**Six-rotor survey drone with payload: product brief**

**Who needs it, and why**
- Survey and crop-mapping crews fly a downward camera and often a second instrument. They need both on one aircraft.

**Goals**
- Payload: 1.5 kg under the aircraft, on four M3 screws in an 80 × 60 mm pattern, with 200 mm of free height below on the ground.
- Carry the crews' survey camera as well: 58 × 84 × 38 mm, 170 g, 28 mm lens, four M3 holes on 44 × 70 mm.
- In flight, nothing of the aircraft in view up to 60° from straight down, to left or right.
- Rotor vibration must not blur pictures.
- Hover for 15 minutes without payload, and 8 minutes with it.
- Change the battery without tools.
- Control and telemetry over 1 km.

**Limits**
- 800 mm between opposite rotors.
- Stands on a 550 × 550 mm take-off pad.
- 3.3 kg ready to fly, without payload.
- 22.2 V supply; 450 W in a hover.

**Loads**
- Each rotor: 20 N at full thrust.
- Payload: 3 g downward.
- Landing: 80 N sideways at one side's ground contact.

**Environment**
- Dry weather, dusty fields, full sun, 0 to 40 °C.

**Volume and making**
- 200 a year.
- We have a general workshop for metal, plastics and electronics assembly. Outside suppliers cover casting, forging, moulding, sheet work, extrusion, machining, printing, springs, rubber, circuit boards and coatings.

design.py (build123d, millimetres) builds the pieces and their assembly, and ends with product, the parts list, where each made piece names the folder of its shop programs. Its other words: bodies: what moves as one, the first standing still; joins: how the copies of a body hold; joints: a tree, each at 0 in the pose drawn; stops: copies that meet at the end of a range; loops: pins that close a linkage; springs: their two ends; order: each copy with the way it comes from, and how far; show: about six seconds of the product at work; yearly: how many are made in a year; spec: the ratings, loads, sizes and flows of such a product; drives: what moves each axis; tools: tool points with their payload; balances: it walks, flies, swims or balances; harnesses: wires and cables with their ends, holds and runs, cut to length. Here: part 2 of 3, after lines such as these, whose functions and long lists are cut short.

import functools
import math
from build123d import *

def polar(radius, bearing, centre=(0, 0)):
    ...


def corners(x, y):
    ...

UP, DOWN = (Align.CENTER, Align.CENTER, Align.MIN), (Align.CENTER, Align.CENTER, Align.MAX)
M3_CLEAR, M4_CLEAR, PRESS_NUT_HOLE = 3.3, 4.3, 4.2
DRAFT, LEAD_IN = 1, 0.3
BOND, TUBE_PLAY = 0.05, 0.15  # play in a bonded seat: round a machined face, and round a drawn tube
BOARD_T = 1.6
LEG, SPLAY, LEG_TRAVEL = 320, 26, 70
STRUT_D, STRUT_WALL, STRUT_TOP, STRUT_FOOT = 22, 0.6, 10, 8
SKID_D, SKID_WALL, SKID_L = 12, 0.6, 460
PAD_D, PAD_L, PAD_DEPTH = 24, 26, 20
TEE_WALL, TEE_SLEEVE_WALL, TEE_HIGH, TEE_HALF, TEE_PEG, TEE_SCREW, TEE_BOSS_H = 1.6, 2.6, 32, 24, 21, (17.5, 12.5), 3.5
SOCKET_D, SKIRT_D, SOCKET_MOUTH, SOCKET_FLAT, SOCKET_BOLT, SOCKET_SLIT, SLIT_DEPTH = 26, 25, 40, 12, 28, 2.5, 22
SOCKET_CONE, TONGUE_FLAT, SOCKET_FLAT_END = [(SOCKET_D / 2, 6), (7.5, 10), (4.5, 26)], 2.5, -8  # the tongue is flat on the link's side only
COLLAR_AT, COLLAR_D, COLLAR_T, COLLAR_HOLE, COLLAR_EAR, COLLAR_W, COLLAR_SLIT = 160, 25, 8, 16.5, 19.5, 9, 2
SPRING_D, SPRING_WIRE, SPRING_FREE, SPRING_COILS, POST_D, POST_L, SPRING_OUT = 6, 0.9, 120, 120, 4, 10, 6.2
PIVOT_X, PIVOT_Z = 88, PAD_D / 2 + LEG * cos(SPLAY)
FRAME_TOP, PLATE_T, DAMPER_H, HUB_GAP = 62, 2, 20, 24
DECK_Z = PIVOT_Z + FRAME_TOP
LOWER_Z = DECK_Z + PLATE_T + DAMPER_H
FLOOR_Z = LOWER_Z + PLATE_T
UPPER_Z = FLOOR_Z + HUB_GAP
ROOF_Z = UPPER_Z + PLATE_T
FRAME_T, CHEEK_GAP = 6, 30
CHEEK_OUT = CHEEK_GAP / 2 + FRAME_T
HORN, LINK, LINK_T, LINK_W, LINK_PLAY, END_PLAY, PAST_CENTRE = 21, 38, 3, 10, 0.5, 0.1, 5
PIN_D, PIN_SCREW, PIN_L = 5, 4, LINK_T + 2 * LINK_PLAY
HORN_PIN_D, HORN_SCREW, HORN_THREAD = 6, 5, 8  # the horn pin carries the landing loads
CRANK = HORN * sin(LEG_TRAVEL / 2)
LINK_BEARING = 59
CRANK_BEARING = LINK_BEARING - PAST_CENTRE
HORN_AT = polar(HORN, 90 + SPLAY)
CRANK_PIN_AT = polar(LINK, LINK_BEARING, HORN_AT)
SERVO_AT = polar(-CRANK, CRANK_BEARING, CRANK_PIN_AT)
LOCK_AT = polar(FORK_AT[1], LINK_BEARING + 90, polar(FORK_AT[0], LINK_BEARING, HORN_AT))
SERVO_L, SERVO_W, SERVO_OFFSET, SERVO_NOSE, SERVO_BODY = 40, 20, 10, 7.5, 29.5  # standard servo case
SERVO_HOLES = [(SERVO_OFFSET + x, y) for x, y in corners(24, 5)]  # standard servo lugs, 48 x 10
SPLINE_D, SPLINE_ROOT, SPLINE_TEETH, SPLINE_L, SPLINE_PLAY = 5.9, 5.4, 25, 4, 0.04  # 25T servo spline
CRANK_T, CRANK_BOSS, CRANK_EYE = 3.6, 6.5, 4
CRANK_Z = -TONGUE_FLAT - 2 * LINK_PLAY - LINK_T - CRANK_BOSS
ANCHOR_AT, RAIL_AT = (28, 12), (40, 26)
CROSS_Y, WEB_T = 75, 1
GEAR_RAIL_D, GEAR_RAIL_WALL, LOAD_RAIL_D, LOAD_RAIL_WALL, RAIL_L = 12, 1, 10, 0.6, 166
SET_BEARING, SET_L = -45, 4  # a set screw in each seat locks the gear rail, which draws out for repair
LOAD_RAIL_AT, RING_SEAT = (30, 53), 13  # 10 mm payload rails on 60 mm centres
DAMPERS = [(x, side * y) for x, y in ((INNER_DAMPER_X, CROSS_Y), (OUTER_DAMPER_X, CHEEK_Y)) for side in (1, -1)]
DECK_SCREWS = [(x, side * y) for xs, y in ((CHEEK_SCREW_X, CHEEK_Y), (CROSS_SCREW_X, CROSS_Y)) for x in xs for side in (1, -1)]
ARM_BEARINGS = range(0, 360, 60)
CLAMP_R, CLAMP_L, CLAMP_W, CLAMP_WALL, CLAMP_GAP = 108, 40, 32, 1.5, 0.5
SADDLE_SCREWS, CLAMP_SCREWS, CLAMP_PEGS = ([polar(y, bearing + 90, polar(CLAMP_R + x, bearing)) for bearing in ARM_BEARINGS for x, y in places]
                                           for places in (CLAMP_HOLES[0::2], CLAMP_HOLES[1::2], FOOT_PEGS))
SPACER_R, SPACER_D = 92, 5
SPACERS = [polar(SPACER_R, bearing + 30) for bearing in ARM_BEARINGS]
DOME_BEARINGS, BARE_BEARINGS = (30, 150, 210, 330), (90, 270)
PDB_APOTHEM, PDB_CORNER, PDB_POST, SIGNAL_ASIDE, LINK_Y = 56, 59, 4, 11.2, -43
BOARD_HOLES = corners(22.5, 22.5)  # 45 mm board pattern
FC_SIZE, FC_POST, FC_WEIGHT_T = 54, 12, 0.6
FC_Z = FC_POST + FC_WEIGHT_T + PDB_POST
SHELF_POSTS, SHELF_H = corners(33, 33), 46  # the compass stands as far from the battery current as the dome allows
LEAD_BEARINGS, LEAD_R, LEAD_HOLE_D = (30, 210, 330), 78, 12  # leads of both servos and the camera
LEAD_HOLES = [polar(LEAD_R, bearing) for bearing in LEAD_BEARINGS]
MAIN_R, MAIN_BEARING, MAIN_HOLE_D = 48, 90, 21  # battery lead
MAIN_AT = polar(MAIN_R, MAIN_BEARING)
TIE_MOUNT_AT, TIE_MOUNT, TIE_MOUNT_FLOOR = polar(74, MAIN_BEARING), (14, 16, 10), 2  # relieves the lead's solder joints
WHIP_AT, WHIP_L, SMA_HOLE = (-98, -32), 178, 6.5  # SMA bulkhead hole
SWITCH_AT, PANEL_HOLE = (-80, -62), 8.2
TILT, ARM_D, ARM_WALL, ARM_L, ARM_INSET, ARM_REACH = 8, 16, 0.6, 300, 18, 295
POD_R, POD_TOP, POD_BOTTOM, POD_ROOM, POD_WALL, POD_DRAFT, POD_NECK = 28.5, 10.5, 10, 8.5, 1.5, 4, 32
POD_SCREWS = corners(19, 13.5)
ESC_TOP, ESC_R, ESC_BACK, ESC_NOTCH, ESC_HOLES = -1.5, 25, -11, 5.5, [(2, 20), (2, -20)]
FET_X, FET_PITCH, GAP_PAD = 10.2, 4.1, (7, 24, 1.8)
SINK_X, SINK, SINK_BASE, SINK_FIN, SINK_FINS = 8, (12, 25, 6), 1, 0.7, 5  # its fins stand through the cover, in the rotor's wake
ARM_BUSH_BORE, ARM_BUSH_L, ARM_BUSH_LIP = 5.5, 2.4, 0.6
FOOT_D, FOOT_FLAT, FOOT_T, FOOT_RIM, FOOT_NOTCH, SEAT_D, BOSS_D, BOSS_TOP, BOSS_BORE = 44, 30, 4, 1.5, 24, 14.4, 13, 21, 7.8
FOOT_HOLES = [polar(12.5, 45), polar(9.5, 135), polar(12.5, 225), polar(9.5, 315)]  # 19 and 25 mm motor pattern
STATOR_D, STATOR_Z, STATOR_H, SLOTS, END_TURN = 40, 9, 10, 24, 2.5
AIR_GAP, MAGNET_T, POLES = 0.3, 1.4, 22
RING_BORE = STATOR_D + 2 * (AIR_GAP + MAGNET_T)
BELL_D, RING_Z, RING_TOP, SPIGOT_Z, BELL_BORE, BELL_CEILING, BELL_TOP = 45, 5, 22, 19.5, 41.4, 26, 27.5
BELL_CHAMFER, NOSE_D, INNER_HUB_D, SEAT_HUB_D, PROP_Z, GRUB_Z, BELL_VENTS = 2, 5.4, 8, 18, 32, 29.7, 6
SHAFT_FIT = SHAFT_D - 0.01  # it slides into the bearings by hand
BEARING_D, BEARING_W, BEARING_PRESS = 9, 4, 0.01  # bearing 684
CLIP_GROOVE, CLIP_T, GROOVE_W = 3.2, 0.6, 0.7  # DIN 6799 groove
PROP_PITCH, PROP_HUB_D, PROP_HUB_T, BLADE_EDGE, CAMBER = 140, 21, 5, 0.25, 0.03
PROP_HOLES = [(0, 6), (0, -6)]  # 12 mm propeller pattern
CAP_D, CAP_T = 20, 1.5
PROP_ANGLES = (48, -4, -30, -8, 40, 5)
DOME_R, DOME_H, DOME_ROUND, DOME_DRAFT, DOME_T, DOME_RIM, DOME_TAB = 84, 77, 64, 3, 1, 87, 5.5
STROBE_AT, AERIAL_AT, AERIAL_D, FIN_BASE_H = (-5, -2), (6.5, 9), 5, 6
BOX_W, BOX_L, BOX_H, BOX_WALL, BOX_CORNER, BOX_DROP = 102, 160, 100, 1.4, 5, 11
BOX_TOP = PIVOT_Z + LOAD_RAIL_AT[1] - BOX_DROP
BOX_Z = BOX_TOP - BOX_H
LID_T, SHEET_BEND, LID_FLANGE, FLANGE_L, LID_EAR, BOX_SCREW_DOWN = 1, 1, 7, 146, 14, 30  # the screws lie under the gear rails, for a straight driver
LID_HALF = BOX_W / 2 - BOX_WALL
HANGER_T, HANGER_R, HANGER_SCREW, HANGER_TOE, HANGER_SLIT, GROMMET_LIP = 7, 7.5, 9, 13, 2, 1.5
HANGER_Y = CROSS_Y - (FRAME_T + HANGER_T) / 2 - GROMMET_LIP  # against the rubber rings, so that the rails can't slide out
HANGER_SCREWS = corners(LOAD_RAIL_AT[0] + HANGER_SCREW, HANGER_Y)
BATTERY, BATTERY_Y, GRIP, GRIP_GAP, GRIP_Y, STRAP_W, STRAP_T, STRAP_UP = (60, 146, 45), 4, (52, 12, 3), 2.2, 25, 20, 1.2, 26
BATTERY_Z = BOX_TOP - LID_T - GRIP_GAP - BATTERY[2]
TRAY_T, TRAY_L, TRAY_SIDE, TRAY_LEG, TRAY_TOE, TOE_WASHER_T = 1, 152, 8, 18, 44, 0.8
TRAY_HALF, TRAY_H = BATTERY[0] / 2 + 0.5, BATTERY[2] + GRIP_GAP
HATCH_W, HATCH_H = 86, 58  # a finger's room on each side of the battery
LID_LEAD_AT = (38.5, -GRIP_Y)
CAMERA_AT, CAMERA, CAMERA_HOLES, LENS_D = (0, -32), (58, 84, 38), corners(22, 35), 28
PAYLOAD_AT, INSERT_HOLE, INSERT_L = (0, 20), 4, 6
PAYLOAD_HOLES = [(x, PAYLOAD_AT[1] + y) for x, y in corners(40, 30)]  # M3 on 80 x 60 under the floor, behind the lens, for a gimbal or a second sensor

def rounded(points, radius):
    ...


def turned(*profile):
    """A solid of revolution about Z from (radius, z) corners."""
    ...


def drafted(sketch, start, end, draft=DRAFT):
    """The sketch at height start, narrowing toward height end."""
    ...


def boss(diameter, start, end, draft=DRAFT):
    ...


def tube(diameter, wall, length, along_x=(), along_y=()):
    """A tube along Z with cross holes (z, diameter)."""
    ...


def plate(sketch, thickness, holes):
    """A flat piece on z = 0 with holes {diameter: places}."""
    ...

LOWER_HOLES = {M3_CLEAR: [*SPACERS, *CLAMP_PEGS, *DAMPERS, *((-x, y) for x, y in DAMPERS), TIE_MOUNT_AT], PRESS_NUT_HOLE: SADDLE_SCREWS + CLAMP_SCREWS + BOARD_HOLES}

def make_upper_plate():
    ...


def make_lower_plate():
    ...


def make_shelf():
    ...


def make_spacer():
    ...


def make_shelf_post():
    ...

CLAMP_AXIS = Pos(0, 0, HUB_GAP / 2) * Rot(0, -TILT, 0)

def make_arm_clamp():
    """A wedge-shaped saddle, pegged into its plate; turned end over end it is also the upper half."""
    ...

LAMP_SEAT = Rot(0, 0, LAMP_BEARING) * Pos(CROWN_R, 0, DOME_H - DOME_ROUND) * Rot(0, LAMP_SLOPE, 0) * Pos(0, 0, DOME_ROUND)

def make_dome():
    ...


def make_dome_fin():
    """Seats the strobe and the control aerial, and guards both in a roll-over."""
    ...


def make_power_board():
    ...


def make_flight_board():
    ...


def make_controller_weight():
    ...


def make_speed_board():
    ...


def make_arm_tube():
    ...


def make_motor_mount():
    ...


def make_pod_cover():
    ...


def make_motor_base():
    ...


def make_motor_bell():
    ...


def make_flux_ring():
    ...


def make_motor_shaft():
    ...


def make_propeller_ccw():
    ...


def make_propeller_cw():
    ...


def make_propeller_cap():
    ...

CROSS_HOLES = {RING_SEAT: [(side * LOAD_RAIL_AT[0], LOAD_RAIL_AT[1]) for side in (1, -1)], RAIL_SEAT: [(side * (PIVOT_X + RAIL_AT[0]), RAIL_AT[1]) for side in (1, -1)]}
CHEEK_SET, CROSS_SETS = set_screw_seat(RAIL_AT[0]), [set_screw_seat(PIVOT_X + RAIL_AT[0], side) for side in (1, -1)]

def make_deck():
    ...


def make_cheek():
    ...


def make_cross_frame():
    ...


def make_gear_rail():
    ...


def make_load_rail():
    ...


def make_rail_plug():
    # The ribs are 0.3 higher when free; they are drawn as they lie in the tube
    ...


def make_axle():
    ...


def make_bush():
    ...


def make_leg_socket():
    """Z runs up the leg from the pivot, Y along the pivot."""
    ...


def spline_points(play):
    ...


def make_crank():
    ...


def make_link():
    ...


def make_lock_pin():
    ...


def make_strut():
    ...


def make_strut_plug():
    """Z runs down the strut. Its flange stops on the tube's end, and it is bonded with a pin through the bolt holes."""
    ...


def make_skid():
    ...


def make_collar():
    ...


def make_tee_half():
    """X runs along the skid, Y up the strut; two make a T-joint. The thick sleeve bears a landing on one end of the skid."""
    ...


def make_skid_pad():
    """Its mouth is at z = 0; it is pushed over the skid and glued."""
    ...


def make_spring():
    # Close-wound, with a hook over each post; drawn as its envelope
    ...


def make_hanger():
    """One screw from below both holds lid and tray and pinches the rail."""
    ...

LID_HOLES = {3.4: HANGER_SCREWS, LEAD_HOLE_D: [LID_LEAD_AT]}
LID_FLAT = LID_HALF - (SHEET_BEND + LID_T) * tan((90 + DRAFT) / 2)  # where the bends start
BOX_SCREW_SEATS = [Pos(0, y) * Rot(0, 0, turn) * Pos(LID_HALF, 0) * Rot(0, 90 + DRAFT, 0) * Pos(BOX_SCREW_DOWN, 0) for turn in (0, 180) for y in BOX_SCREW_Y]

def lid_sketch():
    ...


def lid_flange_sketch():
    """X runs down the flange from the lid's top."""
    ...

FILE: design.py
def make_box_lid():
    """Its top is z = 0; the box hangs on its four ears."""
    with BuildPart() as part:
        with BuildSketch(Plane.YZ.offset(LID_FLAT)):
            Rectangle(FLANGE_L, LID_T, align=(Align.CENTER, Align.MAX))
        revolve(axis=Axis((LID_FLAT, 0, -LID_T - SHEET_BEND), (0, 1, 0)), revolution_arc=90 + DRAFT)
        with BuildSketch(Pos(LID_HALF, 0) * Rot(0, 90 + DRAFT, 0)):
            add(lid_flange_sketch())
        extrude(amount=-LID_T)
        mirror(about=Plane.YZ)
        with Locations((0, 0, -LID_T)):
            add(plate(lid_sketch(), LID_T, LID_HOLES))
    return part.part


STRAP_SLOT, STRAP_SLOT_Y = (2, STRAP_W + 2), BATTERY_Y - BATTERY[1] / 2 - 1


def tray_window_sketch():
    with BuildSketch() as sketch, GridLocations(0, 48, 1, 3):
        RectangleRounded(46, 40, 8)
    return sketch.sketch


def tray_side_openings():
    with BuildSketch() as sketch:
        with Locations((0, TRAY_SIDE)):
            RectangleRounded(TRAY_L - 2 * TRAY_LEG, 2 * TRAY_H, 5, align=(Align.CENTER, Align.MIN))
        with Locations((STRAP_SLOT_Y, STRAP_UP)):
            RectangleRounded(*STRAP_SLOT, 0.8)
    return sketch.sketch


def make_tray():
    """A channel on four legs, which hang on the hanger screws; z = 0 is its floor."""
    outer = TRAY_HALF + TRAY_T
    with BuildPart() as part:
        with BuildSketch(Plane.XZ) as profile:
            Polygon((0, -TRAY_T), (outer, -TRAY_T), (outer, TRAY_H - TRAY_T), (TRAY_TOE, TRAY_H - TRAY_T), (TRAY_TOE, TRAY_H), (TRAY_HALF, TRAY_H), (TRAY_HALF, 0), (0, 0), align=None)
            for radius, bends in ((SHEET_BEND, [(TRAY_HALF, 0), (outer, TRAY_H - TRAY_T)]), (SHEET_BEND + TRAY_T, [(outer, -TRAY_T), (TRAY_HALF, TRAY_H)])):
                fillet([profile.vertices().sort_by_distance(at)[0] for at in bends], radius)
        extrude(amount=TRAY_L / 2, both=True)
        mirror(about=Plane.YZ)
        with BuildSketch(Plane.YZ):
            add(tray_side_openings())
        extrude(amount=TRAY_TOE, both=True, mode=Mode.SUBTRACT)
        extrude(tray_window_sketch(), TRAY_T, dir=(0, 0, -1), mode=Mode.SUBTRACT)
        with Locations(*HANGER_SCREWS):
            Cylinder(3.6 / 2, TRAY_H, align=UP, mode=Mode.SUBTRACT)
    return part.part


def grip_pad_sketch():
    return rounded(corners(GRIP[0] / 2, GRIP[1] / 2), 3)


def make_grip_pad():
    """The battery squeezes it by a quarter."""
    return plate(grip_pad_sketch(), GRIP[2], {})


def box_form(inset):
    with BuildPart() as part:
        add(drafted(rounded(corners(BOX_W / 2 - inset, BOX_L / 2 - inset), BOX_CORNER - inset), 0, inset - BOX_H))
        fillet(part.edges().group_by(Axis.Z)[0], 2.5 - inset)
    return part.part


def box_hatch():
    """The battery's way through the rear wall."""
    with BuildPart() as part:
        with BuildSketch(Plane.XZ) as outline:
            Trapezoid(HATCH_W, HATCH_H, 87, rotation=180, align=(Align.CENTER, Align.MIN))
            fillet(outline.vertices().group_by(Axis.Y)[0], 8)
        extrude(amount=-BOX_L)
        add(box_form(0), mode=Mode.INTERSECT)
    return part.part


def box_moulding():
    with BuildPart() as part:
        add(box_form(0))
        add(box_form(BOX_WALL), mode=Mode.SUBTRACT)
        add(box_hatch(), mode=Mode.SUBTRACT)
        for x, y in PAYLOAD_HOLES:  # a boss for each insert, with a rib to the wall
            with Locations((x, y, BOX_WALL - BOX_H)):
                add(boss(2 * INSERT_HOLE, 0, INSERT_L))
            with BuildSketch(Plane.YZ.offset(x)), Locations((y, BOX_WALL - BOX_H)):
                Trapezoid(1.1, INSERT_L - 1, 90 - DRAFT, align=(Align.CENTER, Align.MIN))
            extrude(amount=math.copysign(8.5, x))
        with BuildSketch(Plane.XY.offset(-BOX_H)):
            with Locations(CAMERA_AT):
                Circle(LENS_D / 2 + 0.5)
                with Locations(*CAMERA_HOLES):
                    Circle(3.4 / 2)
            with Locations(*PAYLOAD_HOLES):
                Circle(INSERT_HOLE / 2)
            with Locations((0, 48)), GridLocations(8, 0, 7, 1):  # battery vents
                SlotOverall(44, 4, rotation=90)
        extrude(amount=BOX_WALL + INSERT_L, mode=Mode.SUBTRACT)
    return part.part


def make_box():
    """Its mouth is z = 0."""
    with BuildPart() as part:
        add(box_moulding())
        with Locations(*BOX_SCREW_SEATS):
            Cylinder(3.4 / 2, 4 * BOX_WALL, mode=Mode.SUBTRACT)
    return part.part


# ---------------------------------------------------------------- bought parts

def shank(diameter, length):
    tip = 0.12 * diameter
    return turned((0, -length), (diameter / 2 - tip, -length), (diameter / 2, tip - length), (diameter / 2, 0), (0, 0))


def hexagon(across_flats, start, end):
    with BuildPart() as part:
        with BuildSketch(Plane.XY.offset(start)):
            RegularPolygon(across_flats / 2, 6, major_radius=False)
        extrude(amount=end - start)
    return part.part


@functools.cache
def make_button_screw(diameter, length):
    head, high, key = {3: (5.7, 1.65, 2), 4: (7.6, 2.2, 2.5)}[diameter]
    with BuildPart() as part:
        with BuildSketch(Plane.XZ):
            with BuildLine():
                Polyline((0.22 * head, high), (0, high), (0, 0), (head / 2, 0), (head / 2, 0.15 * high))
                RadiusArc((0.22 * head, high), (head / 2, 0.15 * high), 0.6 * head)
            make_face()
        revolve(axis=Axis.Z)
        add(shank(diameter, length))
        add(hexagon(key, 0.35 * high, high), mode=Mode.SUBTRACT)
    return part.part


@functools.cache
def make_tapping_screw(diameter, length):
    head, high = 1.9 * diameter, 0.83 * diameter
    with BuildPart() as part:
        add(turned((0, -length), (0.1 * diameter, -length), (diameter / 2, 0.8 * diameter - length), (diameter / 2, 0), (head / 2, 0), (head / 2, 0.58 * high), (head / 3, high), (0, high)))
        with Locations((0, 0, high)), PolarLocations(0, 2, angular_range=180):
            Box(diameter, diameter / 4, high, mode=Mode.SUBTRACT)
    return part.part


@functools.cache
def make_shoulder_screw(diameter, shoulder, screw, length=5):
    """The shoulder stands on z = 0."""
    radius, head, top = diameter / 2 - 0.02, diameter - 0.5, shoulder + diameter / 2
    with BuildPart() as part:
        add(shank(screw, length))
        add(turned((0, 0), (radius, 0), (radius, shoulder), (head, shoulder), (head, top), (0, top)))
        add(hexagon(diameter / 2, shoulder + 0.5, top), mode=Mode.SUBTRACT)
    return part.part


@functools.cache
def make_grub_screw(diameter, length):
    with BuildPart() as part:
        add(shank(diameter, length))
        add(hexagon({2.5: 1.3, 3: 1.5}[diameter], -2, 0), mode=Mode.SUBTRACT)
    return part.part


def make_insert():
    return turned((1.5, -INSERT_L), (INSERT_HOLE / 2, -INSERT_L), (INSERT_HOLE / 2, 0), (1.5, 0))


def make_heat_sink():
    """Its base lies on z = 0."""
    with BuildPart() as part:
        Box(*SINK[:2], SINK_BASE, align=UP)
        with GridLocations((SINK[0] - SINK_FIN) / (SINK_FINS - 1), 0, SINK_FINS, 1):
            Box(SINK_FIN, *SINK[1:], align=UP)
    return part.part


def make_gap_pad():
    with BuildPart() as part:
        Box(*GAP_PAD, align=DOWN)
    return part.part


def make_arm_bush():
    """Grips the wires in a tube's mouth, z = 0, and covers its edge."""
    # It is slit to go round the wires; drawn shut
    bore, seat, lip = ARM_BUSH_BORE / 2, ARM_D / 2 - ARM_WALL + 0.15, ARM_D / 2 - 0.1
    return turned((bore, -ARM_BUSH_LIP), (lip, -ARM_BUSH_LIP), (lip, 0), (seat, 0), (seat, ARM_BUSH_L - 0.5), (seat - 0.5, ARM_BUSH_L), (bore, ARM_BUSH_L))


def make_tie_mount():
    """A screwed saddle; the wires lie along Y on its top, and the tie passes under them."""
    width, length, high = TIE_MOUNT
    with BuildPart() as part:
        Box(width, length, high, align=UP)
        fillet(part.edges().filter_by(Axis.Z), 3)
        Cylinder(M3_CLEAR / 2, high, align=UP, mode=Mode.SUBTRACT)
        with Locations((0, 0, TIE_MOUNT_FLOOR)):
            Cylinder(3.5, high, align=UP, mode=Mode.SUBTRACT)
            Box(width, length - 4, high - 2 * TIE_MOUNT_FLOOR, align=UP, mode=Mode.SUBTRACT)
    return part.part


@functools.cache
def make_nut(diameter, across_flats, high, collar=0):
    with BuildPart() as part:
        add(hexagon(across_flats, 0, high))
        if collar:
            add(boss(across_flats - 0.3, high, high + collar, 14))
        Cylinder(diameter / 2, high + collar, align=UP, mode=Mode.SUBTRACT)
    return part.part


def make_press_nut():
    return turned((1.5, -0.9), (2.1, -0.9), (2.1, 0), (3.15, 0), (3.15, 1.5), (1.5, 1.5))


def make_broaching_nut():
    # The knurl, 4.7 across, cuts its way into the laminate; it is drawn at the hole's size
    return turned((1.5, -1.5), (2.12, -1.5), (2.12, 0), (2.78, 0), (2.78, 1.5), (1.5, 1.5))


def make_clip():
    with BuildPart() as part:
        with BuildSketch():
            Circle(3.5)
            Circle(CLIP_GROOVE / 2, mode=Mode.SUBTRACT)
            Rectangle(4, 2.7, align=(Align.MIN, Align.CENTER), mode=Mode.SUBTRACT)
        extrude(amount=CLIP_T)
    return part.part


def make_inner_ring():
    return tube(5.6, 0.8, BEARING_W)


def make_outer_ring():
    return turned((3.7, 0), (4.5, 0), (4.5, BEARING_W), (3.7, BEARING_W), (3.7, BEARING_W - 0.3), (2.85, BEARING_W - 0.3), (2.85, 0.3), (3.7, 0.3))


TOOTH_W, YOKE_R, SHOE_R = 1.6, 10.5, 19


def make_stator_core():
    with BuildPart() as part:
        with BuildSketch():
            Circle(STATOR_D / 2)
            Circle(SHOE_R, mode=Mode.SUBTRACT)
            with PolarLocations(SHOE_R, SLOTS, 180 / SLOTS):
                Rectangle(4, 1.3, mode=Mode.SUBTRACT)
            with PolarLocations((YOKE_R + SHOE_R) / 2, SLOTS):
                Rectangle(SHOE_R - YOKE_R + 1, TOOTH_W)
            Circle(YOKE_R)
            Circle((BOSS_D + BOND) / 2, mode=Mode.SUBTRACT)
        extrude(amount=STATOR_H)
    return part.part


def make_winding():
    """A coil on each tooth, and the ring of crossover wires under them."""
    with BuildPart() as coil:
        for radius, width in ((YOKE_R + 0.3, 2.6), (SHOE_R - 0.4, 4.2)):
            with BuildSketch(Plane.YZ.offset(radius)), Locations((0, STATOR_H / 2)):
                SlotOverall(STATOR_H + 2 * END_TURN, width, rotation=90)
        loft(ruled=True)
        Box(STATOR_D, TOOTH_W, STATOR_H, align=UP, mode=Mode.SUBTRACT)
    with BuildPart() as part:
        add(turned((11.5, -END_TURN - 0.5), (12.5, -END_TURN - 0.5), (12.5, -0.8), (11.5, -0.8)))
        with PolarLocations(0, SLOTS):
            add(coil.part)
    return part.part


def make_magnets():
    """The magnets hang on a spacer comb, which lies against the bell."""
    with BuildPart() as part:
        add(tube(RING_BORE - BOND, MAGNET_T - BOND / 2, SPIGOT_Z - STATOR_Z))
        with PolarLocations(RING_BORE / 2, POLES):
            Box(4 * MAGNET_T, 1.2, STATOR_H, align=UP, mode=Mode.SUBTRACT)
    return part.part


def make_servo_case():
    """Z is the output axis; the lugs bear on z = 0."""
    with BuildPart() as part:
        with BuildSketch(Plane.XY.offset(-SERVO_BODY)), Locations((SERVO_OFFSET, 0)):
            RectangleRounded(SERVO_L, SERVO_W, 2)
        extrude(amount=SERVO_BODY + SERVO_NOSE)
        chamfer(part.edges().group_by(Axis.Z)[0] + part.edges().group_by(Axis.Z)[-1], 0.8)
        with BuildSketch():
            with Locations((SERVO_OFFSET, 0)):
                RectangleRounded(55, 18.5, 2)
            with Locations(*SERVO_HOLES):
                Circle(2, mode=Mode.SUBTRACT)
        extrude(amount=-2.5)
        Cylinder(3.03, SERVO_NOSE, align=UP, mode=Mode.SUBTRACT)
    return part.part


def make_servo_output():
    with BuildPart() as part:
        Cylinder(3, SERVO_NOSE + 0.5, align=UP)
        with BuildSketch(Plane.XY.offset(SERVO_NOSE)):
            Polygon(*spline_points(0), align=None)
        extrude(amount=SPLINE_L)
        with Locations((0, 0, SERVO_NOSE + SPLINE_L)):
            Cylinder(1.5, 7, align=DOWN, mode=Mode.SUBTRACT)
    return part.part


@functools.cache
def make_damper(diameter, height, stud):
    """A waisted silicone mount: M3 stud below, M3 bush above."""
    with BuildPart() as part:
        with BuildSketch(Plane.XZ):
            with BuildLine():
                Polyline((diameter / 2, 0.85 * height), (diameter / 2, height), (0, height), (0, 0), (diameter / 2, 0), (diameter / 2, 0.15 * height))
                ThreePointArc((diameter / 2, 0.15 * height), (0.4 * diameter, height / 2), (diameter / 2, 0.85 * height))
            make_face()
        revolve(axis=Axis.Z)
        add(shank(3, stud))
        with Locations((0, 0, height)):
            Cylinder(1.5, 5.5, align=DOWN, mode=Mode.SUBTRACT)
    return part.part


@functools.cache
def make_grommet(bore, seat, panel):
    with BuildPart() as part:
        lip, top = seat / 2 + GROMMET_LIP, panel + GROMMET_LIP
        add(turned((bore / 2, -GROMMET_LIP), (lip, -GROMMET_LIP), (lip, 0), (seat / 2, 0), (seat / 2, panel), (lip, panel), (lip, top), (bore / 2, top)))
        chamfer(part.edges().group_by(Axis.Z)[0] + part.edges().group_by(Axis.Z)[-1], 0.6)
    return part.part


def make_case(length, width, height, edge):
    with BuildPart() as part:
        Box(length, width, height, align=UP)
        fillet(part.edges(), edge)
    return part.part


def make_satellite_unit():
    with BuildPart() as part:
        Cylinder(25, 14, align=UP)
        fillet(part.edges().sort_by(Axis.Z)[-1], 5)
    return part.part


def make_camera():
    with BuildPart() as part:
        add(make_case(*CAMERA, 3))
        add(turned((0, 0), (LENS_D / 2, 0), (LENS_D / 2, -BOX_WALL), (LENS_D / 2 - 2, -BOX_WALL), (LENS_D / 2 - 4, -0.3), (0, -0.3)))
        with Locations(*CAMERA_HOLES):
            Cylinder(1.5, 6, align=UP, mode=Mode.SUBTRACT)
    return part.part


def make_strap():
    """Round both ends of the battery, and through the tray's front legs, which keep it."""
    with BuildPart() as part:
        with BuildSketch():
            width, length = 2 * (TRAY_HALF + TRAY_T), BATTERY[1]
            RectangleRounded(width + 2 * STRAP_T, length + 2 * STRAP_T, STRAP_T)
            Rectangle(width, length, mode=Mode.SUBTRACT)
        extrude(amount=STRAP_W / 2, both=True)
    return part.part


SMA_D = 6.35  # SMA thread, 1/4-36


def make_whip_socket():
    """Its hexagon bears on the plate's underside, z = 0."""
    with BuildPart() as part:
        Cylinder(SMA_D / 2, 10, align=UP)
        add(hexagon(9.5, -2, 0))
        Box(6, 6, 9, align=DOWN)
    return part.part


def make_whip():
    with BuildPart() as part:
        add(turned((0, 7), (SMA_D / 2, 7), (SMA_D / 2, 0), (5.5, 0), (5.5, 18), (4.8, 19), (4.8, 21), (5.5, 22), (5.5, 45), (3.2, WHIP_L), (0, WHIP_L)))
        fillet(part.edges().sort_by(Axis.Z)[-1], 2.5)
    return part.part


@functools.cache
def make_panel_unit(head_d, head_h, stem_d, stem_l):
    """A lamp, button or stub aerial: a bezel and round head on the panel at z = 0, and a stem through it."""
    with BuildPart() as part:
        add(turned((0, -stem_l), (stem_d / 2, -stem_l), (stem_d / 2, 0), (head_d / 2 + 0.7, 0), (head_d / 2 + 0.7, 2), (head_d / 2, 2), (head_d / 2, head_h), (0, head_h)))
        fillet(part.edges().sort_by(Axis.Z)[-1], 0.35 * head_d)
    return part.part


# ---------------------------------------------------------------- places

FLIP = Rot(180, 0, 0)
ROOTS = [Rot(0, 0, bearing) * Pos(CLAMP_R, 0, FLOOR_Z) for bearing in ARM_BEARINGS]
ARMS = [root * CLAMP_AXIS for root in ROOTS]
ARM_MOUTHS = [[arm * Pos(x - ARM_INSET, 0) * Rot(0, turn, 0) for x, turn in ((0, 90), (ARM_L, -90))] for arm in ARMS]  # Z into the tube
PODS = [arm * Pos(ARM_REACH, 0, 0) for arm in ARMS]
MOTORS = [pod * Pos(0, 0, POD_TOP) for pod in PODS]
ROTORS = [motor * Rot(0, 0, angle) for motor, angle in zip(MOTORS, PROP_ANGLES)]
SIDES = [Rot(0, 0, 0), Rot(0, 0, 180)]
GEARS = [side * Pos(PIVOT_X, 0, PIVOT_Z) * Rot(90, 0, 0) for side in SIDES]  # X outboard, Y up, Z along the pivot
SERVOS = [gear * Pos(*SERVO_AT, -CHEEK_OUT) for gear in GEARS]
CRANKS = [gear * Pos(*SERVO_AT, CRANK_Z) * Rot(0, 0, CRANK_BEARING) for gear in GEARS]
LEGS = [side * Pos(PIVOT_X, 0, PIVOT_Z) * Rot(0, -SPLAY, 0) for side in SIDES]  # Z up the leg
TEES = [leg * Pos(0, 0, -LEG) * Plane.YZ.location for leg in LEGS]
COLLARS = [leg * Pos(0, -COLLAR_W / 2, -COLLAR_AT) * Rot(90, 0, 0) for leg in LEGS]  # on the face of the ears
UPPER_POSTS = [gear * Pos(*ANCHOR_AT, CHEEK_OUT) for gear in GEARS]
LOWER_POSTS = [collar * Pos(COLLAR_HOLE, 0) for collar in COLLARS]
CHEEKS = [gear * Pos(0, 0, z) for gear in GEARS for z in (-CHEEK_OUT, CHEEK_GAP / 2)]
CROSSES = [side * Pos(0, FRAME_T / 2 - CROSS_Y, PIVOT_Z) * Rot(90, 0, 0) for side in SIDES]
RAIL_SCREWS = [*(cheek * CHEEK_SET for cheek in CHEEKS), *(cross * seat for cross in CROSSES for seat in CROSS_SETS)]
LOAD_RAILS = [side * Pos(LOAD_RAIL_AT[0], 0, PIVOT_Z + LOAD_RAIL_AT[1]) * Rot(90, 0, 0) for side in SIDES]
ROOF, LID = Pos(0, 0, ROOF_Z), Pos(0, 0, BOX_TOP)
CROWN = ROOF * Pos(0, 0, DOME_H)
SHELF = ROOF * Pos(0, 0, SHELF_H)
RADIO, RADIO_SIZE = ROOF * Rot(0, 0, 150) * Pos(63, 0), (22, 42, 11)
RECEIVER, RECEIVER_SIZE = ROOF * Rot(0, 0, 30) * Pos(63, 0), (20, 36, 9)
MAIN_PLUG = Pos(34, 97, 199) * Rot(0, 114, 0)  # the battery's plug pair hangs behind and under the box, and is the main switch


def spot(place, x=0, y=0, z=0):
    return list((place * Pos(x, y, z)).position)


def way(place, x, y, z):
    return list(((place * Pos(x, y, z)).position - place.position).normalized())


def spring_ends(side):
    """Where the hooks meet the two posts."""
    upper, lower = (Vector(spot(posts[side], z=SPRING_OUT)) for posts in (UPPER_POSTS, LOWER_POSTS))
    step = (lower - upper).normalized() * (POST_D / 2 + 0.3)
    return upper + step, lower - step


SPRING_ENDS = [spring_ends(side) for side in range(2)]
SPRING_FITTED = (SPRING_ENDS[0][1] - SPRING_ENDS[0][0]).length

if __name__ == "__main__":
    clamp, arm_tube, mount, cover, speed_board = make_arm_clamp(), make_arm_tube(), make_motor_mount(), make_pod_cover(), make_speed_board()
    base, bell, flux_ring, shaft, cap, propeller_cw = make_motor_base(), make_motor_bell(), make_flux_ring(), make_motor_shaft(), make_propeller_cap(), make_propeller_cw()
    core, winding, magnets, inner_ring, outer_ring, clip, grub = make_stator_core(), make_winding(), make_magnets(), make_inner_ring(), make_outer_ring(), make_clip(), make_grub_screw(2.5, 5)
    deck, cheek, cross_frame, gear_rail, load_rail, plug = make_deck(), make_cheek(), make_cross_frame(), make_gear_rail(), make_load_rail(), make_rail_plug()
    axle, bush, socket, crank, link, servo, output = make_axle(), make_bush(), make_leg_socket(), make_crank(), make_link(), make_servo_case(), make_servo_output()
    strut, skid, collar, tee, pad, spring = make_strut(), make_skid(), make_collar(), make_tee_half(), make_skid_pad(), make_spring()
    spacer, shelf_post, hanger, grip_pad, press_nut = make_spacer(), make_shelf_post(), make_hanger(), make_grip_pad(), make_press_nut()
    arm_bush, heat_sink, gap_pad, insert, toe_washer = make_arm_bush(), make_heat_sink(), make_gap_pad(), make_insert(), tube(9, 2.9, TOE_WASHER_T)
    washer, board_post, lock_nut, panel_nut = tube(7, 1.9, 0.5), tube(6, 1.4, PDB_POST), make_nut(3, 5.5, 2.4, 1.6), make_nut(8, 11, 2)
    crank_pin, horn_pin = make_shoulder_screw(PIN_D, PIN_L, PIN_SCREW), make_shoulder_screw(HORN_PIN_D, PIN_L, HORN_SCREW, HORN_THREAD)
    lock_pin, strut_plug, plate_nut = make_lock_pin(), make_strut_plug(), make_broaching_nut()
    assembly = Compound(children=[
        Pos(0, 0, LOWER_Z) * make_lower_plate(),  # Lower plate-1
        Pos(0, 0, UPPER_Z) * make_upper_plate(),  # Upper plate-1
        *[root * clamp for root in ROOTS],  # Arm clamp
        *[root * Pos(0, 0, HUB_GAP) * Rot(0, 180, 0) * clamp for root in ROOTS],  # Arm clamp
        *[Pos(*at, UPPER_Z) * make_button_screw(3, 30) for at in SADDLE_SCREWS],  # Saddle screw
        *[Pos(*at, ROOF_Z) * make_button_screw(3, 30) for at in CLAMP_SCREWS],  # Clamp screw
        *[Pos(*at, LOWER_Z) * FLIP * plate_nut for at in LOWER_HOLES[PRESS_NUT_HOLE]],  # Lower press nut
        *[Pos(*at, UPPER_Z) * FLIP * plate_nut for at in BOARD_HOLES],  # Upper press nut
        *[Pos(*at, FLOOR_Z) * spacer for at in SPACERS],  # Spacer
        *[Pos(*at, ROOF_Z) * shelf_post for at in SHELF_POSTS],  # Shelf post
        *[Pos(*at, LOWER_Z) * FLIP * make_button_screw(3, 8) for at in SPACERS],  # Spacer screw
        *[Pos(*at, UPPER_Z) * FLIP * make_button_screw(3, 8) for at in SHELF_POSTS],  # Spacer screw
        *[Pos(*polar(SPACER_R, bearing), ROOF_Z) * make_button_screw(3, 8) for bearing in BARE_BEARINGS],  # Spacer screw
        *[Pos(*at, LOWER_Z) * make_grommet(LEAD_HOLE_D - 2, LEAD_HOLE_D, PLATE_T) for at in LEAD_HOLES],  # Lead grommet
        Pos(*MAIN_AT, LOWER_Z) * make_grommet(MAIN_HOLE_D - 3, MAIN_HOLE_D, PLATE_T),  # Main grommet-1
        Pos(*TIE_MOUNT_AT, LOWER_Z) * FLIP * make_tie_mount(),  # Tie mount-1
        Pos(*TIE_MOUNT_AT, LOWER_Z - TIE_MOUNT_FLOOR) * FLIP * make_button_screw(3, 10),  # Tie mount screw-1
        Pos(*TIE_MOUNT_AT, FLOOR_Z) * lock_nut,  # Tie mount nut-1

        *[Pos(*at, FLOOR_Z) * board_post for at in BOARD_HOLES],  # Board post
        Pos(0, 0, FLOOR_Z + PDB_POST) * make_power_board(),  # Power board-1
        *[Pos(*at, FLOOR_Z + PDB_POST + BOARD_T) * make_button_screw(3, 10) for at in BOARD_HOLES],  # Power board screw
        *[Pos(*at, ROOF_Z) * make_damper(8, FC_POST, 4.5) for at in BOARD_HOLES],  # Board damper
        ROOF * Pos(0, 0, FC_POST) * make_controller_weight(),  # Controller weight-1
        *[ROOF * Pos(*at, FC_Z - PDB_POST) * board_post for at in BOARD_HOLES],  # Board post
        ROOF * Pos(0, 0, FC_Z) * make_flight_board(),  # Flight controller-1
        *[ROOF * Pos(*at, FC_Z + BOARD_T) * make_button_screw(3, 10) for at in BOARD_HOLES],  # Controller screw
        SHELF * make_shelf(),  # Shelf-1
        *[SHELF * Pos(*at, PLATE_T) * make_button_screw(3, 8) for at in SHELF_POSTS],  # Shelf screw
        SHELF * Pos(0, 0, PLATE_T) * make_satellite_unit(),  # Satellite receiver-1
        RADIO * make_case(*RADIO_SIZE, 1),  # Telemetry radio-1
        RECEIVER * make_case(*RECEIVER_SIZE, 1),  # Control receiver-1
        Pos(*WHIP_AT, UPPER_Z) * make_whip_socket(),  # Whip socket-1
        Pos(*WHIP_AT, ROOF_Z) * make_nut(SMA_D, 8, 2),  # Whip nut-1
        Pos(*WHIP_AT, ROOF_Z + 2) * make_whip(),  # Whip antenna-1
        Pos(*SWITCH_AT, ROOF_Z) * make_panel_unit(11, 20, 8, 7),  # Safety switch-1
        Pos(*SWITCH_AT, UPPER_Z) * FLIP * panel_nut,  # Panel nut-1

        ROOF * make_dome(),  # Dome-1
        *[ROOF * Pos(*polar(SPACER_R, bearing), DOME_T) * make_button_screw(3, 8) for bearing in DOME_BEARINGS],  # Dome screw
        CROWN * make_dome_fin(),  # Dome fin-1
        CROWN * Pos(*STROBE_AT, FIN_BASE_H) * make_panel_unit(13, 13, 8, 11),  # Strobe-1
        CROWN * Pos(*STROBE_AT, -DOME_T) * FLIP * panel_nut,  # Panel nut-2
        CROWN * Pos(*AERIAL_AT, FIN_BASE_H) * make_panel_unit(AERIAL_D, 38, AERIAL_D, 9),  # Stub aerial-1
        ROOF * LAMP_SEAT * make_panel_unit(10, 9, 8, 6),  # Status lamp-1

        *[arm * Pos(-ARM_INSET, 0) * Rot(0, 90, 0) * arm_tube for arm in ARMS],  # Arm tube
        *[mouth * arm_bush for mouths in ARM_MOUTHS for mouth in mouths],  # Arm bush
        *[pod * mount for pod in PODS],  # Motor mount
        *[pod * FLIP * cover for pod in PODS],  # Pod cover
        *[pod * FLIP * Pos(*at, 2.5) * make_tapping_screw(2.9, 9.5) for pod in PODS for at in POD_SCREWS],  # Pod screw
        *[pod * Pos(0, 0, ESC_TOP - BOARD_T) * speed_board for pod in PODS],  # Speed controller
        *[pod * Pos(*at, ESC_TOP - BOARD_T) * FLIP * make_tapping_screw(2.2, 6.5) for pod in PODS for at in ESC_HOLES],  # Speed controller screw
        *[pod * Pos(FET_X, 0, ESC_TOP - BOARD_T) * gap_pad for pod in PODS],  # Thermal pad
        *[pod * Pos(SINK_X, 0, ESC_TOP - BOARD_T - GAP_PAD[2]) * FLIP * heat_sink for pod in PODS],  # Heat sink
        *[motor * base for motor in MOTORS],  # Motor base
        *[pod * Pos(*at, POD_ROOM) * FLIP * make_button_screw(3, 6) for pod in PODS for at in FOOT_HOLES],  # Motor screw
        *[motor * Pos(0, 0, STATOR_Z) * core for motor in MOTORS],  # Stator core
        *[motor * Pos(0, 0, STATOR_Z) * winding for motor in MOTORS],  # Stator winding
        *[motor * Pos(0, 0, z) * outer_ring for motor in MOTORS for z in (0, BOSS_TOP - BEARING_W)],  # Bearing outer ring
        *[motor * Pos(0, 0, z) * inner_ring for motor in MOTORS for z in (0, BOSS_TOP - BEARING_W)],  # Bearing inner ring
        *[rotor * shaft for rotor in ROTORS],  # Motor shaft
        *[rotor * Pos(0, 0, -GROOVE_W + 0.05) * clip for rotor in ROTORS],  # Shaft clip
        *[rotor * bell for rotor in ROTORS],  # Motor bell
        *[rotor * Pos(SHAFT_FIT / 2 + 5, 0, GRUB_Z) * Rot(0, 90, 0) * grub for rotor in ROTORS],  # Grub screw
        *[rotor * Pos(0, 0, RING_Z) * flux_ring for rotor in ROTORS],  # Flux ring
        *[rotor * Pos(0, 0, STATOR_Z) * magnets for rotor in ROTORS],  # Rotor magnets
        *[rotor * Pos(0, 0, PROP_Z) * propeller_cw for rotor in ROTORS[0::2]],  # Propeller CW
        *[rotor * Pos(0, 0, PROP_Z) * make_propeller_ccw() for rotor in ROTORS[1::2]],  # Propeller CCW
        *[rotor * Pos(0, 0, PROP_Z + PROP_HUB_T) * cap for rotor in ROTORS],  # Propeller cap
        *[rotor * Pos(*at, PROP_Z + PROP_HUB_T + CAP_T) * make_button_screw(3, 12) for rotor in ROTORS for at in PROP_HOLES],  # Propeller screw

        *[side * Pos(*at, DECK_Z + PLATE_T) * make_damper(14, DAMPER_H, 8) for side in SIDES for at in DAMPERS],  # Damper
        *[side * Pos(*at, FLOOR_Z) * make_button_screw(3, 6) for side in SIDES for at in DAMPERS],  # Damper screw
        *[side * Pos(0, 0, DECK_Z) * deck for side in SIDES],  # Gear deck
        *[side * Pos(*at, DECK_Z + PLATE_T) * make_button_screw(3, 8) for side in SIDES for at in DECK_SCREWS],  # Deck screw
        *[cross * cross_frame for cross in CROSSES],  # Cross frame
        *[cross * Pos(*at) * make_grommet(LOAD_RAIL_D, RING_SEAT, FRAME_T) for cross in CROSSES for at in CROSS_HOLES[RING_SEAT]],  # Rail ring
        *[gear * Pos(*RAIL_AT, -RAIL_L / 2) * gear_rail for gear in GEARS],  # Gear rail
        *[gear * Pos(*RAIL_AT) * end * Pos(0, 0, -RAIL_L / 2) * plug for gear in GEARS for end in (Pos(), FLIP)],  # Rail plug
        *[rail * Pos(0, 0, -RAIL_L / 2) * load_rail for rail in LOAD_RAILS],  # Payload rail
        *[place * cheek for place in CHEEKS],  # Retract cheek
        *[place * Pos(0, 0, GEAR_RAIL_D / 2 + SET_L) * make_grub_screw(3, SET_L) for place in RAIL_SCREWS],  # Rail screw
        *[gear * Pos(0, 0, -CHEEK_GAP / 2) * axle for gear in GEARS],  # Leg axle
        *[gear * end * Pos(0, 0, CHEEK_OUT) * make_button_screw(4, 12) for gear in GEARS for end in (FLIP, Pos())],  # Axle screw
        *[place * servo for place in SERVOS],  # Servo case
        *[place * Rot(0, 0, CRANK_BEARING) * output for place in SERVOS],  # Servo output

        *[place * Pos(*at, -2.5) * FLIP * make_button_screw(3, 8) for place in SERVOS for at in SERVO_HOLES],  # Servo screw
        *[place * crank for place in CRANKS],  # Servo crank
        *[place * Pos(0, 0, CRANK_T) * washer for place in CRANKS],  # Crank washer
        *[place * Pos(0, 0, CRANK_T + 0.5) * make_button_screw(3, 6) for place in CRANKS],  # Crank screw
        *[gear * Pos(*HORN_AT, -TONGUE_FLAT - LINK_PLAY - LINK_T) * Rot(0, 0, LINK_BEARING) * link for gear in GEARS],  # Retract link
        *[gear * Pos(*LOCK_AT) * lock_pin for gear in GEARS],  # Lock pin
        *[place * Pos(CRANK, 0, CRANK_BOSS) * crank_pin for place in CRANKS],  # Crank pin
        *[gear * Pos(*HORN_AT, -TONGUE_FLAT) * FLIP * horn_pin for gear in GEARS],  # Horn pin
        *[leg * socket for leg in LEGS],  # Leg socket
        *[gear * end * Pos(0, 0, -SOCKET_FLAT) * bush for gear in GEARS for end in (Pos(), FLIP)],  # Leg bush
        *[leg * Pos(0, 0, STRUT_FOOT - LEG) * strut for leg in LEGS],  # Leg strut
        *[leg * Pos(0, 0, -STRUT_TOP) * FLIP * strut_plug for leg in LEGS],  # Strut plug
        *[leg * Pos(-SKIRT_D / 2, 0, -SOCKET_BOLT) * Rot(0, -90, 0) * make_button_screw(3, 30) for leg in LEGS],  # Strut bolt
        *[leg * Pos(SKIRT_D / 2, 0, -SOCKET_BOLT) * Rot(0, 90, 0) * lock_nut for leg in LEGS],  # Strut nut
        *[leg * Pos(0, 0, -COLLAR_AT - COLLAR_T / 2) * collar for leg in LEGS],  # Spring collar
        *[place * Pos(-COLLAR_HOLE, 0) * make_button_screw(3, 10) for place in COLLARS],  # Collar screw
        *[place * make_shoulder_screw(POST_D, POST_L, 3) for place in UPPER_POSTS + LOWER_POSTS],  # Spring post
        *[Plane(upper, z_dir=lower - upper).location * spring for upper, lower in SPRING_ENDS],  # Leg spring
        *[place * Rot(0, turn, 0) * tee for place in TEES for turn in (0, 180)],  # Tee half
        *[place * Pos(side * TEE_SCREW[0], TEE_SCREW[1], TEE_BOSS_H) * make_button_screw(3, 12) for place in TEES for side in (1, -1)],  # Tee screw
        *[place * Pos(side * TEE_SCREW[0], TEE_SCREW[1], -TEE_BOSS_H) * FLIP * lock_nut for place in TEES for side in (1, -1)],  # Tee nut
        *[leg * Pos(0, SKID_L / 2, -LEG) * Rot(90, 0, 0) * skid for leg in LEGS],  # Skid
        *[leg * Pos(0, 0, -LEG) * Rot(turn, 0, 0) * Pos(0, 0, SKID_L / 2 - PAD_DEPTH) * pad for leg in LEGS for turn in (90, -90)],  # Skid pad

        *[rail * Pos(0, 0, y - HANGER_T / 2) * hanger for rail in LOAD_RAILS for y in (HANGER_Y, -HANGER_Y)],  # Rail hanger
        LID * make_box_lid(),  # Box lid-1
        Pos(0, 0, BATTERY_Z) * make_tray(),  # Battery tray-1
        *[LID * Pos(*at, -LID_T - TRAY_T) * FLIP * toe_washer for at in HANGER_SCREWS],  # Hanger washer
        *[LID * Pos(*at, -LID_T - TRAY_T - TOE_WASHER_T) * FLIP * make_button_screw(3, 20) for at in HANGER_SCREWS],  # Hanger screw
        *[LID * seat * Pos(0, 0, -LID_T) * FLIP * press_nut for seat in BOX_SCREW_SEATS],  # Lid press nut
        LID * Pos(*LID_LEAD_AT, -LID_T) * make_grommet(LEAD_HOLE_D - 2, LEAD_HOLE_D, LID_T),  # Lid grommet-1
        *[LID * Pos(0, y, -LID_T - GRIP[2]) * grip_pad for y in (GRIP_Y, -GRIP_Y)],  # Grip pad
        Pos(0, BATTERY_Y, BATTERY_Z) * make_case(*BATTERY, 3),  # Battery-1
        Pos(0, BATTERY_Y, BATTERY_Z + STRAP_UP) * make_strap(),  # Battery strap-1
        LID * make_box(),  # Payload box-1
        *[Pos(*at, BOX_Z) * FLIP * insert for at in PAYLOAD_HOLES],  # Payload insert
        *[LID * seat * Pos(0, 0, BOX_WALL) * make_button_screw(3, 5) for seat in BOX_SCREW_SEATS],  # Box screw
        Pos(*CAMERA_AT, BOX_Z + BOX_WALL) * make_camera(),  # Survey camera-1
        *[Pos(*CAMERA_AT, BOX_Z) * Pos(*at) * FLIP * make_button_screw(3, 6) for at in CAMERA_HOLES],  # Camera screw
    ])


# ---------------------------------------------------------------- the product

def made(folder, material, finish, **more):
    return {"folder": folder, "material": material, "finish": finish, **more}


def bought(name, material, finish, grams, *threads, **more):
    return {"bought": name, "material": material, "finish": finish, "grams": grams, **({"threads": list(threads)} if threads else {}), **more}


def thread(male, diameter, pitch, start, end, at=(0, 0)):
    return {"male": male, "d": diameter, "pitch": pitch, "from": [*at, start], "to": [*at, end]}


def copies(name, count, batch=1):
    """The batch-th run of count copies."""
    return [f"{name}-{(batch - 1) * count + k + 1}" for k in range(count)]


def put(names, direction, travel):
    return {"put": [names] if isinstance(names, str) else names, "from": direction, "travel": travel}


ALLOY, TUBING, LAMINATE, NYLON = "aluminium 6061-T6", "aluminium 7075-T6", "phenolic laminate", "PA6-GF30"
ANODISED, BLACK, YELLOW, RUBBER = "black anodised", "black plastic", "#f9b81e plastic", "black rubber"
MOTOR_KIT = "frameless outrunner motor 4010, 24 slots, 22 magnets, 400 rpm/V, 22.2 V 400 W"
SERVO = "standard servo, metal gears, 25T, 180 degrees, 6 V, 2 N m stall"
# Screws in tapped metal come with a locking patch on the thread
BUTTON_SCREWS = {"M3x5": ("Box screw",), "M3x6": ("Motor screw", "Damper screw", "Crank screw", "Camera screw"),
                 "M3x8": ("Spacer screw", "Shelf screw", "Dome screw", "Deck screw", "Servo screw"), "M3x10": ("Power board screw", "Controller screw", "Collar screw", "Tie mount screw"),
                 "M3x12": ("Propeller screw", "Tee screw"), "M3x20": ("Hanger screw",), "M3x30": ("Saddle screw", "Clamp screw", "Strut bolt"), "M4x12": ("Axle screw",)}

PIECES = {
    "Lower plate": made("lower_plate", LAMINATE, BLACK),
    "Upper plate": made("upper_plate", LAMINATE, BLACK),
    "Shelf": made("shelf", LAMINATE, BLACK),
    "Arm clamp": made("arm_clamp", NYLON, BLACK),
    "Spacer": made("spacer", ALLOY, ANODISED),
    "Shelf post": made("shelf_post", ALLOY, ANODISED),
    "Controller weight": made("controller_weight", "stainless steel 304", "stainless steel"),
    "Power board": made("power_board", "FR4", "green plastic"),
    "Flight controller": made("flight_controller", "FR4", "green plastic"),
    "Speed controller": made("speed_controller", "FR4", "green plastic"),
    "Dome": made("dome", "ASA", YELLOW),
    "Dome fin": made("dome_fin", "ASA", YELLOW),
    "Arm tube": made("arm_tube", TUBING, ANODISED),
    "Motor mount": made("motor_mount", NYLON, BLACK),
    "Pod cover": made("pod_cover", NYLON, BLACK),
    "Motor base": made("motor_base", "aluminium 7075-T6", ANODISED),
    "Motor bell": made("motor_bell", "aluminium 7075-T6", ANODISED),
    "Flux ring": made("flux_ring", "mild steel S235", "blackened steel"),
    "Motor shaft": made("motor_shaft", "stainless steel 420", "stainless steel"),
    "Propeller cap": made("propeller_cap", ALLOY, ANODISED),
    "Gear deck": made("gear_deck", LAMINATE, BLACK),
    "Cross frame": made("cross_frame", ALLOY, ANODISED),
    "Gear rail": made("gear_rail", TUBING, ANODISED),
    "Payload rail": made("payload_rail", TUBING, ANODISED),
    "Retract cheek": made("retract_cheek", ALLOY, ANODISED),
    "Leg axle": made("leg_axle", "stainless steel 303", "stainless steel"),
    "Servo crank": made("servo_crank", ALLOY, ANODISED),
    "Retract link": made("retract_link", "aluminium 7075-T6", ANODISED),
    "Lock pin": made("lock_pin", "aluminium 7075-T6", ANODISED),
    "Leg socket": made("leg_socket", ALLOY, ANODISED),
    "Leg bush": made("leg_bush", "acetal (POM)", BLACK),
    "Leg strut": made("leg_strut", TUBING, ANODISED),
    "Strut plug": made("strut_plug", "ABS", BLACK),
    "Spring collar": made("spring_collar", ALLOY, ANODISED),
    "Leg spring": made("leg_spring", "stainless steel 304", "stainless steel"),
    "Tee half": made("tee_half", NYLON, BLACK),
    "Skid": made("skid", TUBING, ANODISED),
    "Skid pad": made("skid_pad", "foam", "black foam"),
    "Rail hanger": made("rail_hanger", ALLOY, ANODISED),
    "Box lid": made("box_lid", "aluminium 5052-H32", ANODISED),
    "Battery tray": made("battery_tray", "aluminium 5052-H32", ANODISED),
    "Grip pad": made("grip_pad", "foam", "black foam"),
    "Payload box": made("payload_box", "ASA", "#2b2c30 plastic"),

    **{name: {"bought": f"ISO7380 {size}", "finish": "blackened steel"} for size, names in BUTTON_SCREWS.items() for name in names},
    **{name: bought("knurled broaching nut M3 for laminate, 4.2 hole", "steel", "zinc steel", 0.3, thread(False, 3, 0.5, -1.5, 1.5)) for name in ("Lower press nut", "Upper press nut")},
    "Lid press nut": {"bought": "CLINCH M3"},
    "Payload insert": {"bought": f"INSERT M3x{INSERT_L}"},
    **{name: {"bought": "ISO10511 M3", "finish": "blackened steel"} for name in ("Strut nut", "Tee nut", "Tie mount nut")},
    **{name: {"bought": "BEARING 684"} for name in ("Bearing outer ring", "Bearing inner ring")},
    "Crank pin": bought("low-head shoulder screw 5 x 4, M4, 12.9", "steel", "blackened steel", 2.2, thread(True, PIN_SCREW, 0.7, 0, -5)),
    "Horn pin": bought("low-head shoulder screw 6 x 4, M5 x 8, 12.9", "steel", "blackened steel", 3.9, thread(True, HORN_SCREW, 0.8, 0, -HORN_THREAD)),
    "Spring post": bought("low-head shoulder screw 4 x 10, M3", "stainless steel", "stainless steel", 1.8, thread(True, 3, 0.5, 0, -5)),
    "Pod screw": {"bought": "TAPPING 2.9x9.5"},
    "Speed controller screw": {"bought": "TAPPING 2.2x6.5"},
    "Grub screw": {"bought": "ISO4026 M2.5x5"},
    "Rail screw": {"bought": f"ISO4026 M3x{SET_L}", "finish": "blackened steel"},
    "Shaft clip": {"bought": "DIN6799 3.2"},
    "Crank washer": {"bought": "ISO7089 M3"},
    "Hanger washer": bought("large washer M3, 3.2 x 9 x 0.8", "steel", "zinc steel", 0.35),
    "Stator core": bought(MOTOR_KIT, "electrical steel", "steel", 48),
    "Stator winding": bought(MOTOR_KIT, "copper", "copper", 22),
    "Rotor magnets": bought(MOTOR_KIT, "neodymium", "nickel", 11),
    **{f"Propeller {hand}": bought(f"carbon propeller 14 x 5.5 inch {hand}, balanced, 4 mm bore, holes 12 apart", "carbon fibre", "dark grey plastic", 19) for hand in ("CW", "CCW")},
    "Heat sink": bought("finned heat sink 12 x 25 x 6", "aluminium", ANODISED, 2),
    "Thermal pad": bought("self-adhesive acrylic thermal gap pad 7 x 24 x 2, 3 W/m K", "rubber", "grey rubber", 0.6),
    "Arm bush": bought("split cable grommet 5.5 for the end of 16 mm tube", "rubber EPDM", RUBBER, 0.5),
    "Tie mount": bought("screw-down cable tie saddle 14 x 16 x 10", "PA6", BLACK, 1.1),
    "Servo case": bought(SERVO, "PA6", BLACK, 54),
    "Servo output": bought(SERVO, "steel", "steel", 2, thread(False, 3, 0.5, SERVO_NOSE + SPLINE_L, SERVO_NOSE + SPLINE_L - 7)),
    "Damper": bought("silicone vibration mount 14 x 20, 5 N/mm, M3 stud and bush", "silicone", "grey rubber", 4.5, thread(True, 3, 0.5, 0, -8), thread(False, 3, 0.5, DAMPER_H, DAMPER_H - 5.5)),
    "Board damper": bought("silicone gel vibration mount 8 x 12, 0.4 N/mm, M3 stud and bush", "silicone", RUBBER, 1.1, thread(True, 3, 0.5, 0, -4.5), thread(False, 3, 0.5, FC_POST, FC_POST - 5.5)),
    "Board post": bought("nylon spacer 6 x 3.2 x 4", "PA6", "white plastic", 0.1),
    "Rail plug": bought("ribbed end plug for 12 mm tube", "HDPE", "white plastic", 0.6),
    "Lead grommet": bought("grommet 10 x 12 for 2 mm", "rubber EPDM", RUBBER, 0.4),
    "Lid grommet": bought("grommet 10 x 12 for 1 mm", "rubber EPDM", RUBBER, 0.4),
    "Main grommet": bought("grommet 18 x 21 for 2 mm", "rubber EPDM", RUBBER, 0.9),
    "Rail ring": bought("grommet 10 x 13 for 6 mm", "rubber EPDM", RUBBER, 0.8),
    "Satellite receiver": bought("GNSS receiver with compass, 50 mm, 5 V 0.3 W", "ABS", BLACK, 30),
    "Telemetry radio": bought("telemetry radio 433 MHz, 5 V 0.5 W", "ABS", "grey plastic", 16),
    "Control receiver": bought("radio control receiver 2.4 GHz, 5 V 0.3 W", "ABS", BLACK, 8),
    "Whip socket": bought("SMA bulkhead socket with coaxial pigtail", "brass", "gold", 4, thread(True, SMA_D, 0.706, 0, 10)),
    "Whip nut": bought("SMA panel nut 1/4-36", "brass", "blackened steel", 0.4, thread(False, SMA_D, 0.706, 0, 2)),
    "Whip antenna": bought("whip antenna 433 MHz, SMA", "TPU", BLACK, 16, thread(False, SMA_D, 0.706, 0, 7)),
    "Safety switch": bought("push-button safety switch M8, 5 V", "PC", "#8a1016 plastic", 4, thread(True, 8, 0.75, 0, -7)),
    "Panel nut": bought("nylon panel nut M8 x 0.75", "PA6", BLACK, 0.2, thread(False, 8, 0.75, 0, 2)),
    "Strobe": bought("white LED strobe lamp M8, 5 V 0.3 W", "PC", "white plastic", 3, thread(True, 8, 0.75, 0, -11)),
    "Status lamp": bought("red LED panel lamp 8 mm, 5 V 0.1 W", "PC", "#e0143c plastic", 1.5),
    "Stub aerial": bought("stub aerial 2.4 GHz with coaxial pigtail", "TPU", BLACK, 2),
    "Battery": bought("protected lithium-polymer battery pack in a hard case, 6S, 22.2 V 6 Ah 20C, with balancing and cut-off board, thermistor and 70 A fuse", "lithium polymer", "dark grey plastic", 770),
    "Battery strap": bought("hook-and-loop strap 20 x 480", "fabric", "black fabric", 7, flexible=True),
    "Survey camera": bought("multispectral survey camera with serial port and Wi-Fi, 12 V 4 W", "aluminium", "dark grey plastic", 170, *(thread(False, 3, 0.5, 0, 6, at) for at in CAMERA_HOLES)),
}

ARM_NUMBERS, LEG_NAMES = range(1, 7), {1: "right", 2: "left"}
ABOVE, BELOW, FRONT, REAR = [0, 0, 1], [0, 0, -1], [0, -1, 0], [0, 1, 0]


def propeller(n):
    return f"Propeller {'CW' if n % 2 else 'CCW'}-{(n + 1) // 2}"


BODIES, JOINTS, LOOPS, STOPS, DRIVES, SPRINGS = {"frame": ["Lower plate-1"]}, [], [], [], [], []
JOINS = [*([nut, host, "press"] for name, count, host in (("Lower press nut", 28, "Lower plate-1"), ("Upper press nut", 4, "Upper plate-1"), ("Lid press nut", 4, "Box lid-1"),
                                                          ("Payload insert", 4, "Payload box-1"))
           for nut in copies(name, count)),
         # These three units stick on double-sided foam tape
         ["Satellite receiver-1", "Shelf-1", "glue"], ["Telemetry radio-1", "Upper plate-1", "glue"], ["Control receiver-1", "Upper plate-1", "glue"],
         ["Stub aerial-1", "Dome fin-1", "glue"], ["Status lamp-1", "Dome-1", "glue"], *([name, "Box lid-1", "glue"] for name in copies("Grip pad", 2))]

for n, motor in zip(ARM_NUMBERS, MOTORS):
    BODIES[f"rotor {n}"] = [*(f"{name}-{n}" for name in ("Motor bell", "Motor shaft", "Shaft clip", "Grub screw", "Flux ring", "Rotor magnets", "Propeller cap")),
                            propeller(n), *copies("Propeller screw", 2, n), *copies("Bearing inner ring", 2, n)]
    JOINTS.append({"name": f"rotor {n}", "type": "hinge", "on": "frame", "moves": f"rotor {n}", "at": spot(motor, z=BOSS_TOP / 2), "axis": way(motor, 0, 0, 1)})
    # 400 rpm/V gives 0.0239 N m/A: 0.28 N m at 11.7 A, 0.39 N m at 16.3 A. The propeller asks 0.13 N m in a hover (4,000 rpm, 6.5 N) and 0.39 near 7,000 rpm (20 N)
    DRIVES.append({"joint": f"rotor {n}", "by": [f"Stator core-{n}", f"Rotor magnets-{n}"], "rated": 0.28, "peak": 0.39, "speed": 42000})
    # The bearings' outer rings also get retaining compound; the inner ones are a push fit, kept between the bell's nose and the clip
    JOINS += [[f"Motor shaft-{n}", f"Motor bell-{n}", "press"], [f"Flux ring-{n}", f"Motor bell-{n}", "glue"], [f"Rotor magnets-{n}", f"Flux ring-{n}", "glue"],
              [f"Stator core-{n}", f"Motor base-{n}", "glue"], *([ring, f"Motor base-{n}", "press"] for ring in copies("Bearing outer ring", 2, n)),
              [f"Thermal pad-{n}", f"Speed controller-{n}", "glue"], [f"Heat sink-{n}", f"Thermal pad-{n}", "glue"], *([name, f"Arm tube-{n}", "press"] for name in copies("Arm bush", 2, n))]

for n, hand in LEG_NAMES.items():
    gear, leg_body, crank_body, link_body = GEARS[n - 1], f"{hand} leg", f"{hand} crank", f"{hand} link"
    pivot_way, link_z = way(gear, 0, 0, 1), -TONGUE_FLAT - LINK_PLAY - LINK_T / 2
    BODIES[leg_body] = [*(f"{name}-{n}" for name in ("Leg socket", "Horn pin", "Leg strut", "Strut plug", "Strut bolt", "Strut nut", "Spring collar", "Collar screw", "Skid")), f"Spring post-{n + 2}",
                        *(copy for name in ("Leg bush", "Tee half", "Tee screw", "Tee nut", "Skid pad") for copy in copies(name, 2, n))]
    BODIES[crank_body] = [f"{name}-{n}" for name in ("Servo output", "Servo crank", "Crank washer", "Crank screw", "Crank pin")]
    BODIES[link_body] = [f"Retract link-{n}"]
    JOINTS += [{"name": f"{hand} retract", "type": "hinge", "on": "frame", "moves": crank_body, "at": spot(SERVOS[n - 1], z=SERVO_NOSE / 2), "axis": pivot_way, "range": [0, 180]},
               {"name": link_body, "type": "hinge", "on": crank_body, "moves": link_body, "at": spot(gear, *CRANK_PIN_AT, link_z), "axis": pivot_way},
               {"name": leg_body, "type": "hinge", "on": "frame", "moves": leg_body, "at": spot(gear), "axis": pivot_way}]
    LOOPS.append({"between": [link_body, leg_body], "at": spot(gear, *HORN_AT, link_z), "axis": pivot_way})
    STOPS.append({"joint": f"{hand} retract", "at": 0, "between": [f"Retract link-{n}", f"Lock pin-{n}"]})
    DRIVES.append({"joint": f"{hand} retract", "by": [f"Servo case-{n}", f"Servo output-{n}"], "rated": 0.7, "peak": 2, "speed": 300})
    SPRINGS.append({"copy": f"Leg spring-{n}", "from": ["frame", list(SPRING_ENDS[n - 1][0])], "to": [leg_body, list(SPRING_ENDS[n - 1][1])]})
    JOINS += [*([name, f"Leg socket-{n}", "press"] for name in copies("Leg bush", 2, n)), *([name, f"Gear rail-{n}", "press"] for name in copies("Rail plug", 2, n)),
              [f"Strut plug-{n}", f"Leg strut-{n}", "glue"], *([name, f"Skid-{n}", "glue"] for name in copies("Skid pad", 2, n)),
              [f"Leg socket-{n}", f"Leg strut-{n}", "clamp"], [f"Spring collar-{n}", f"Leg strut-{n}", "clamp"],
              *([half, f"Leg strut-{n}", "clamp"] for half in copies("Tee half", 2, n)),
              *([name, f"Payload rail-{n}", "clamp"] for name in copies("Rail hanger", 2, n))]
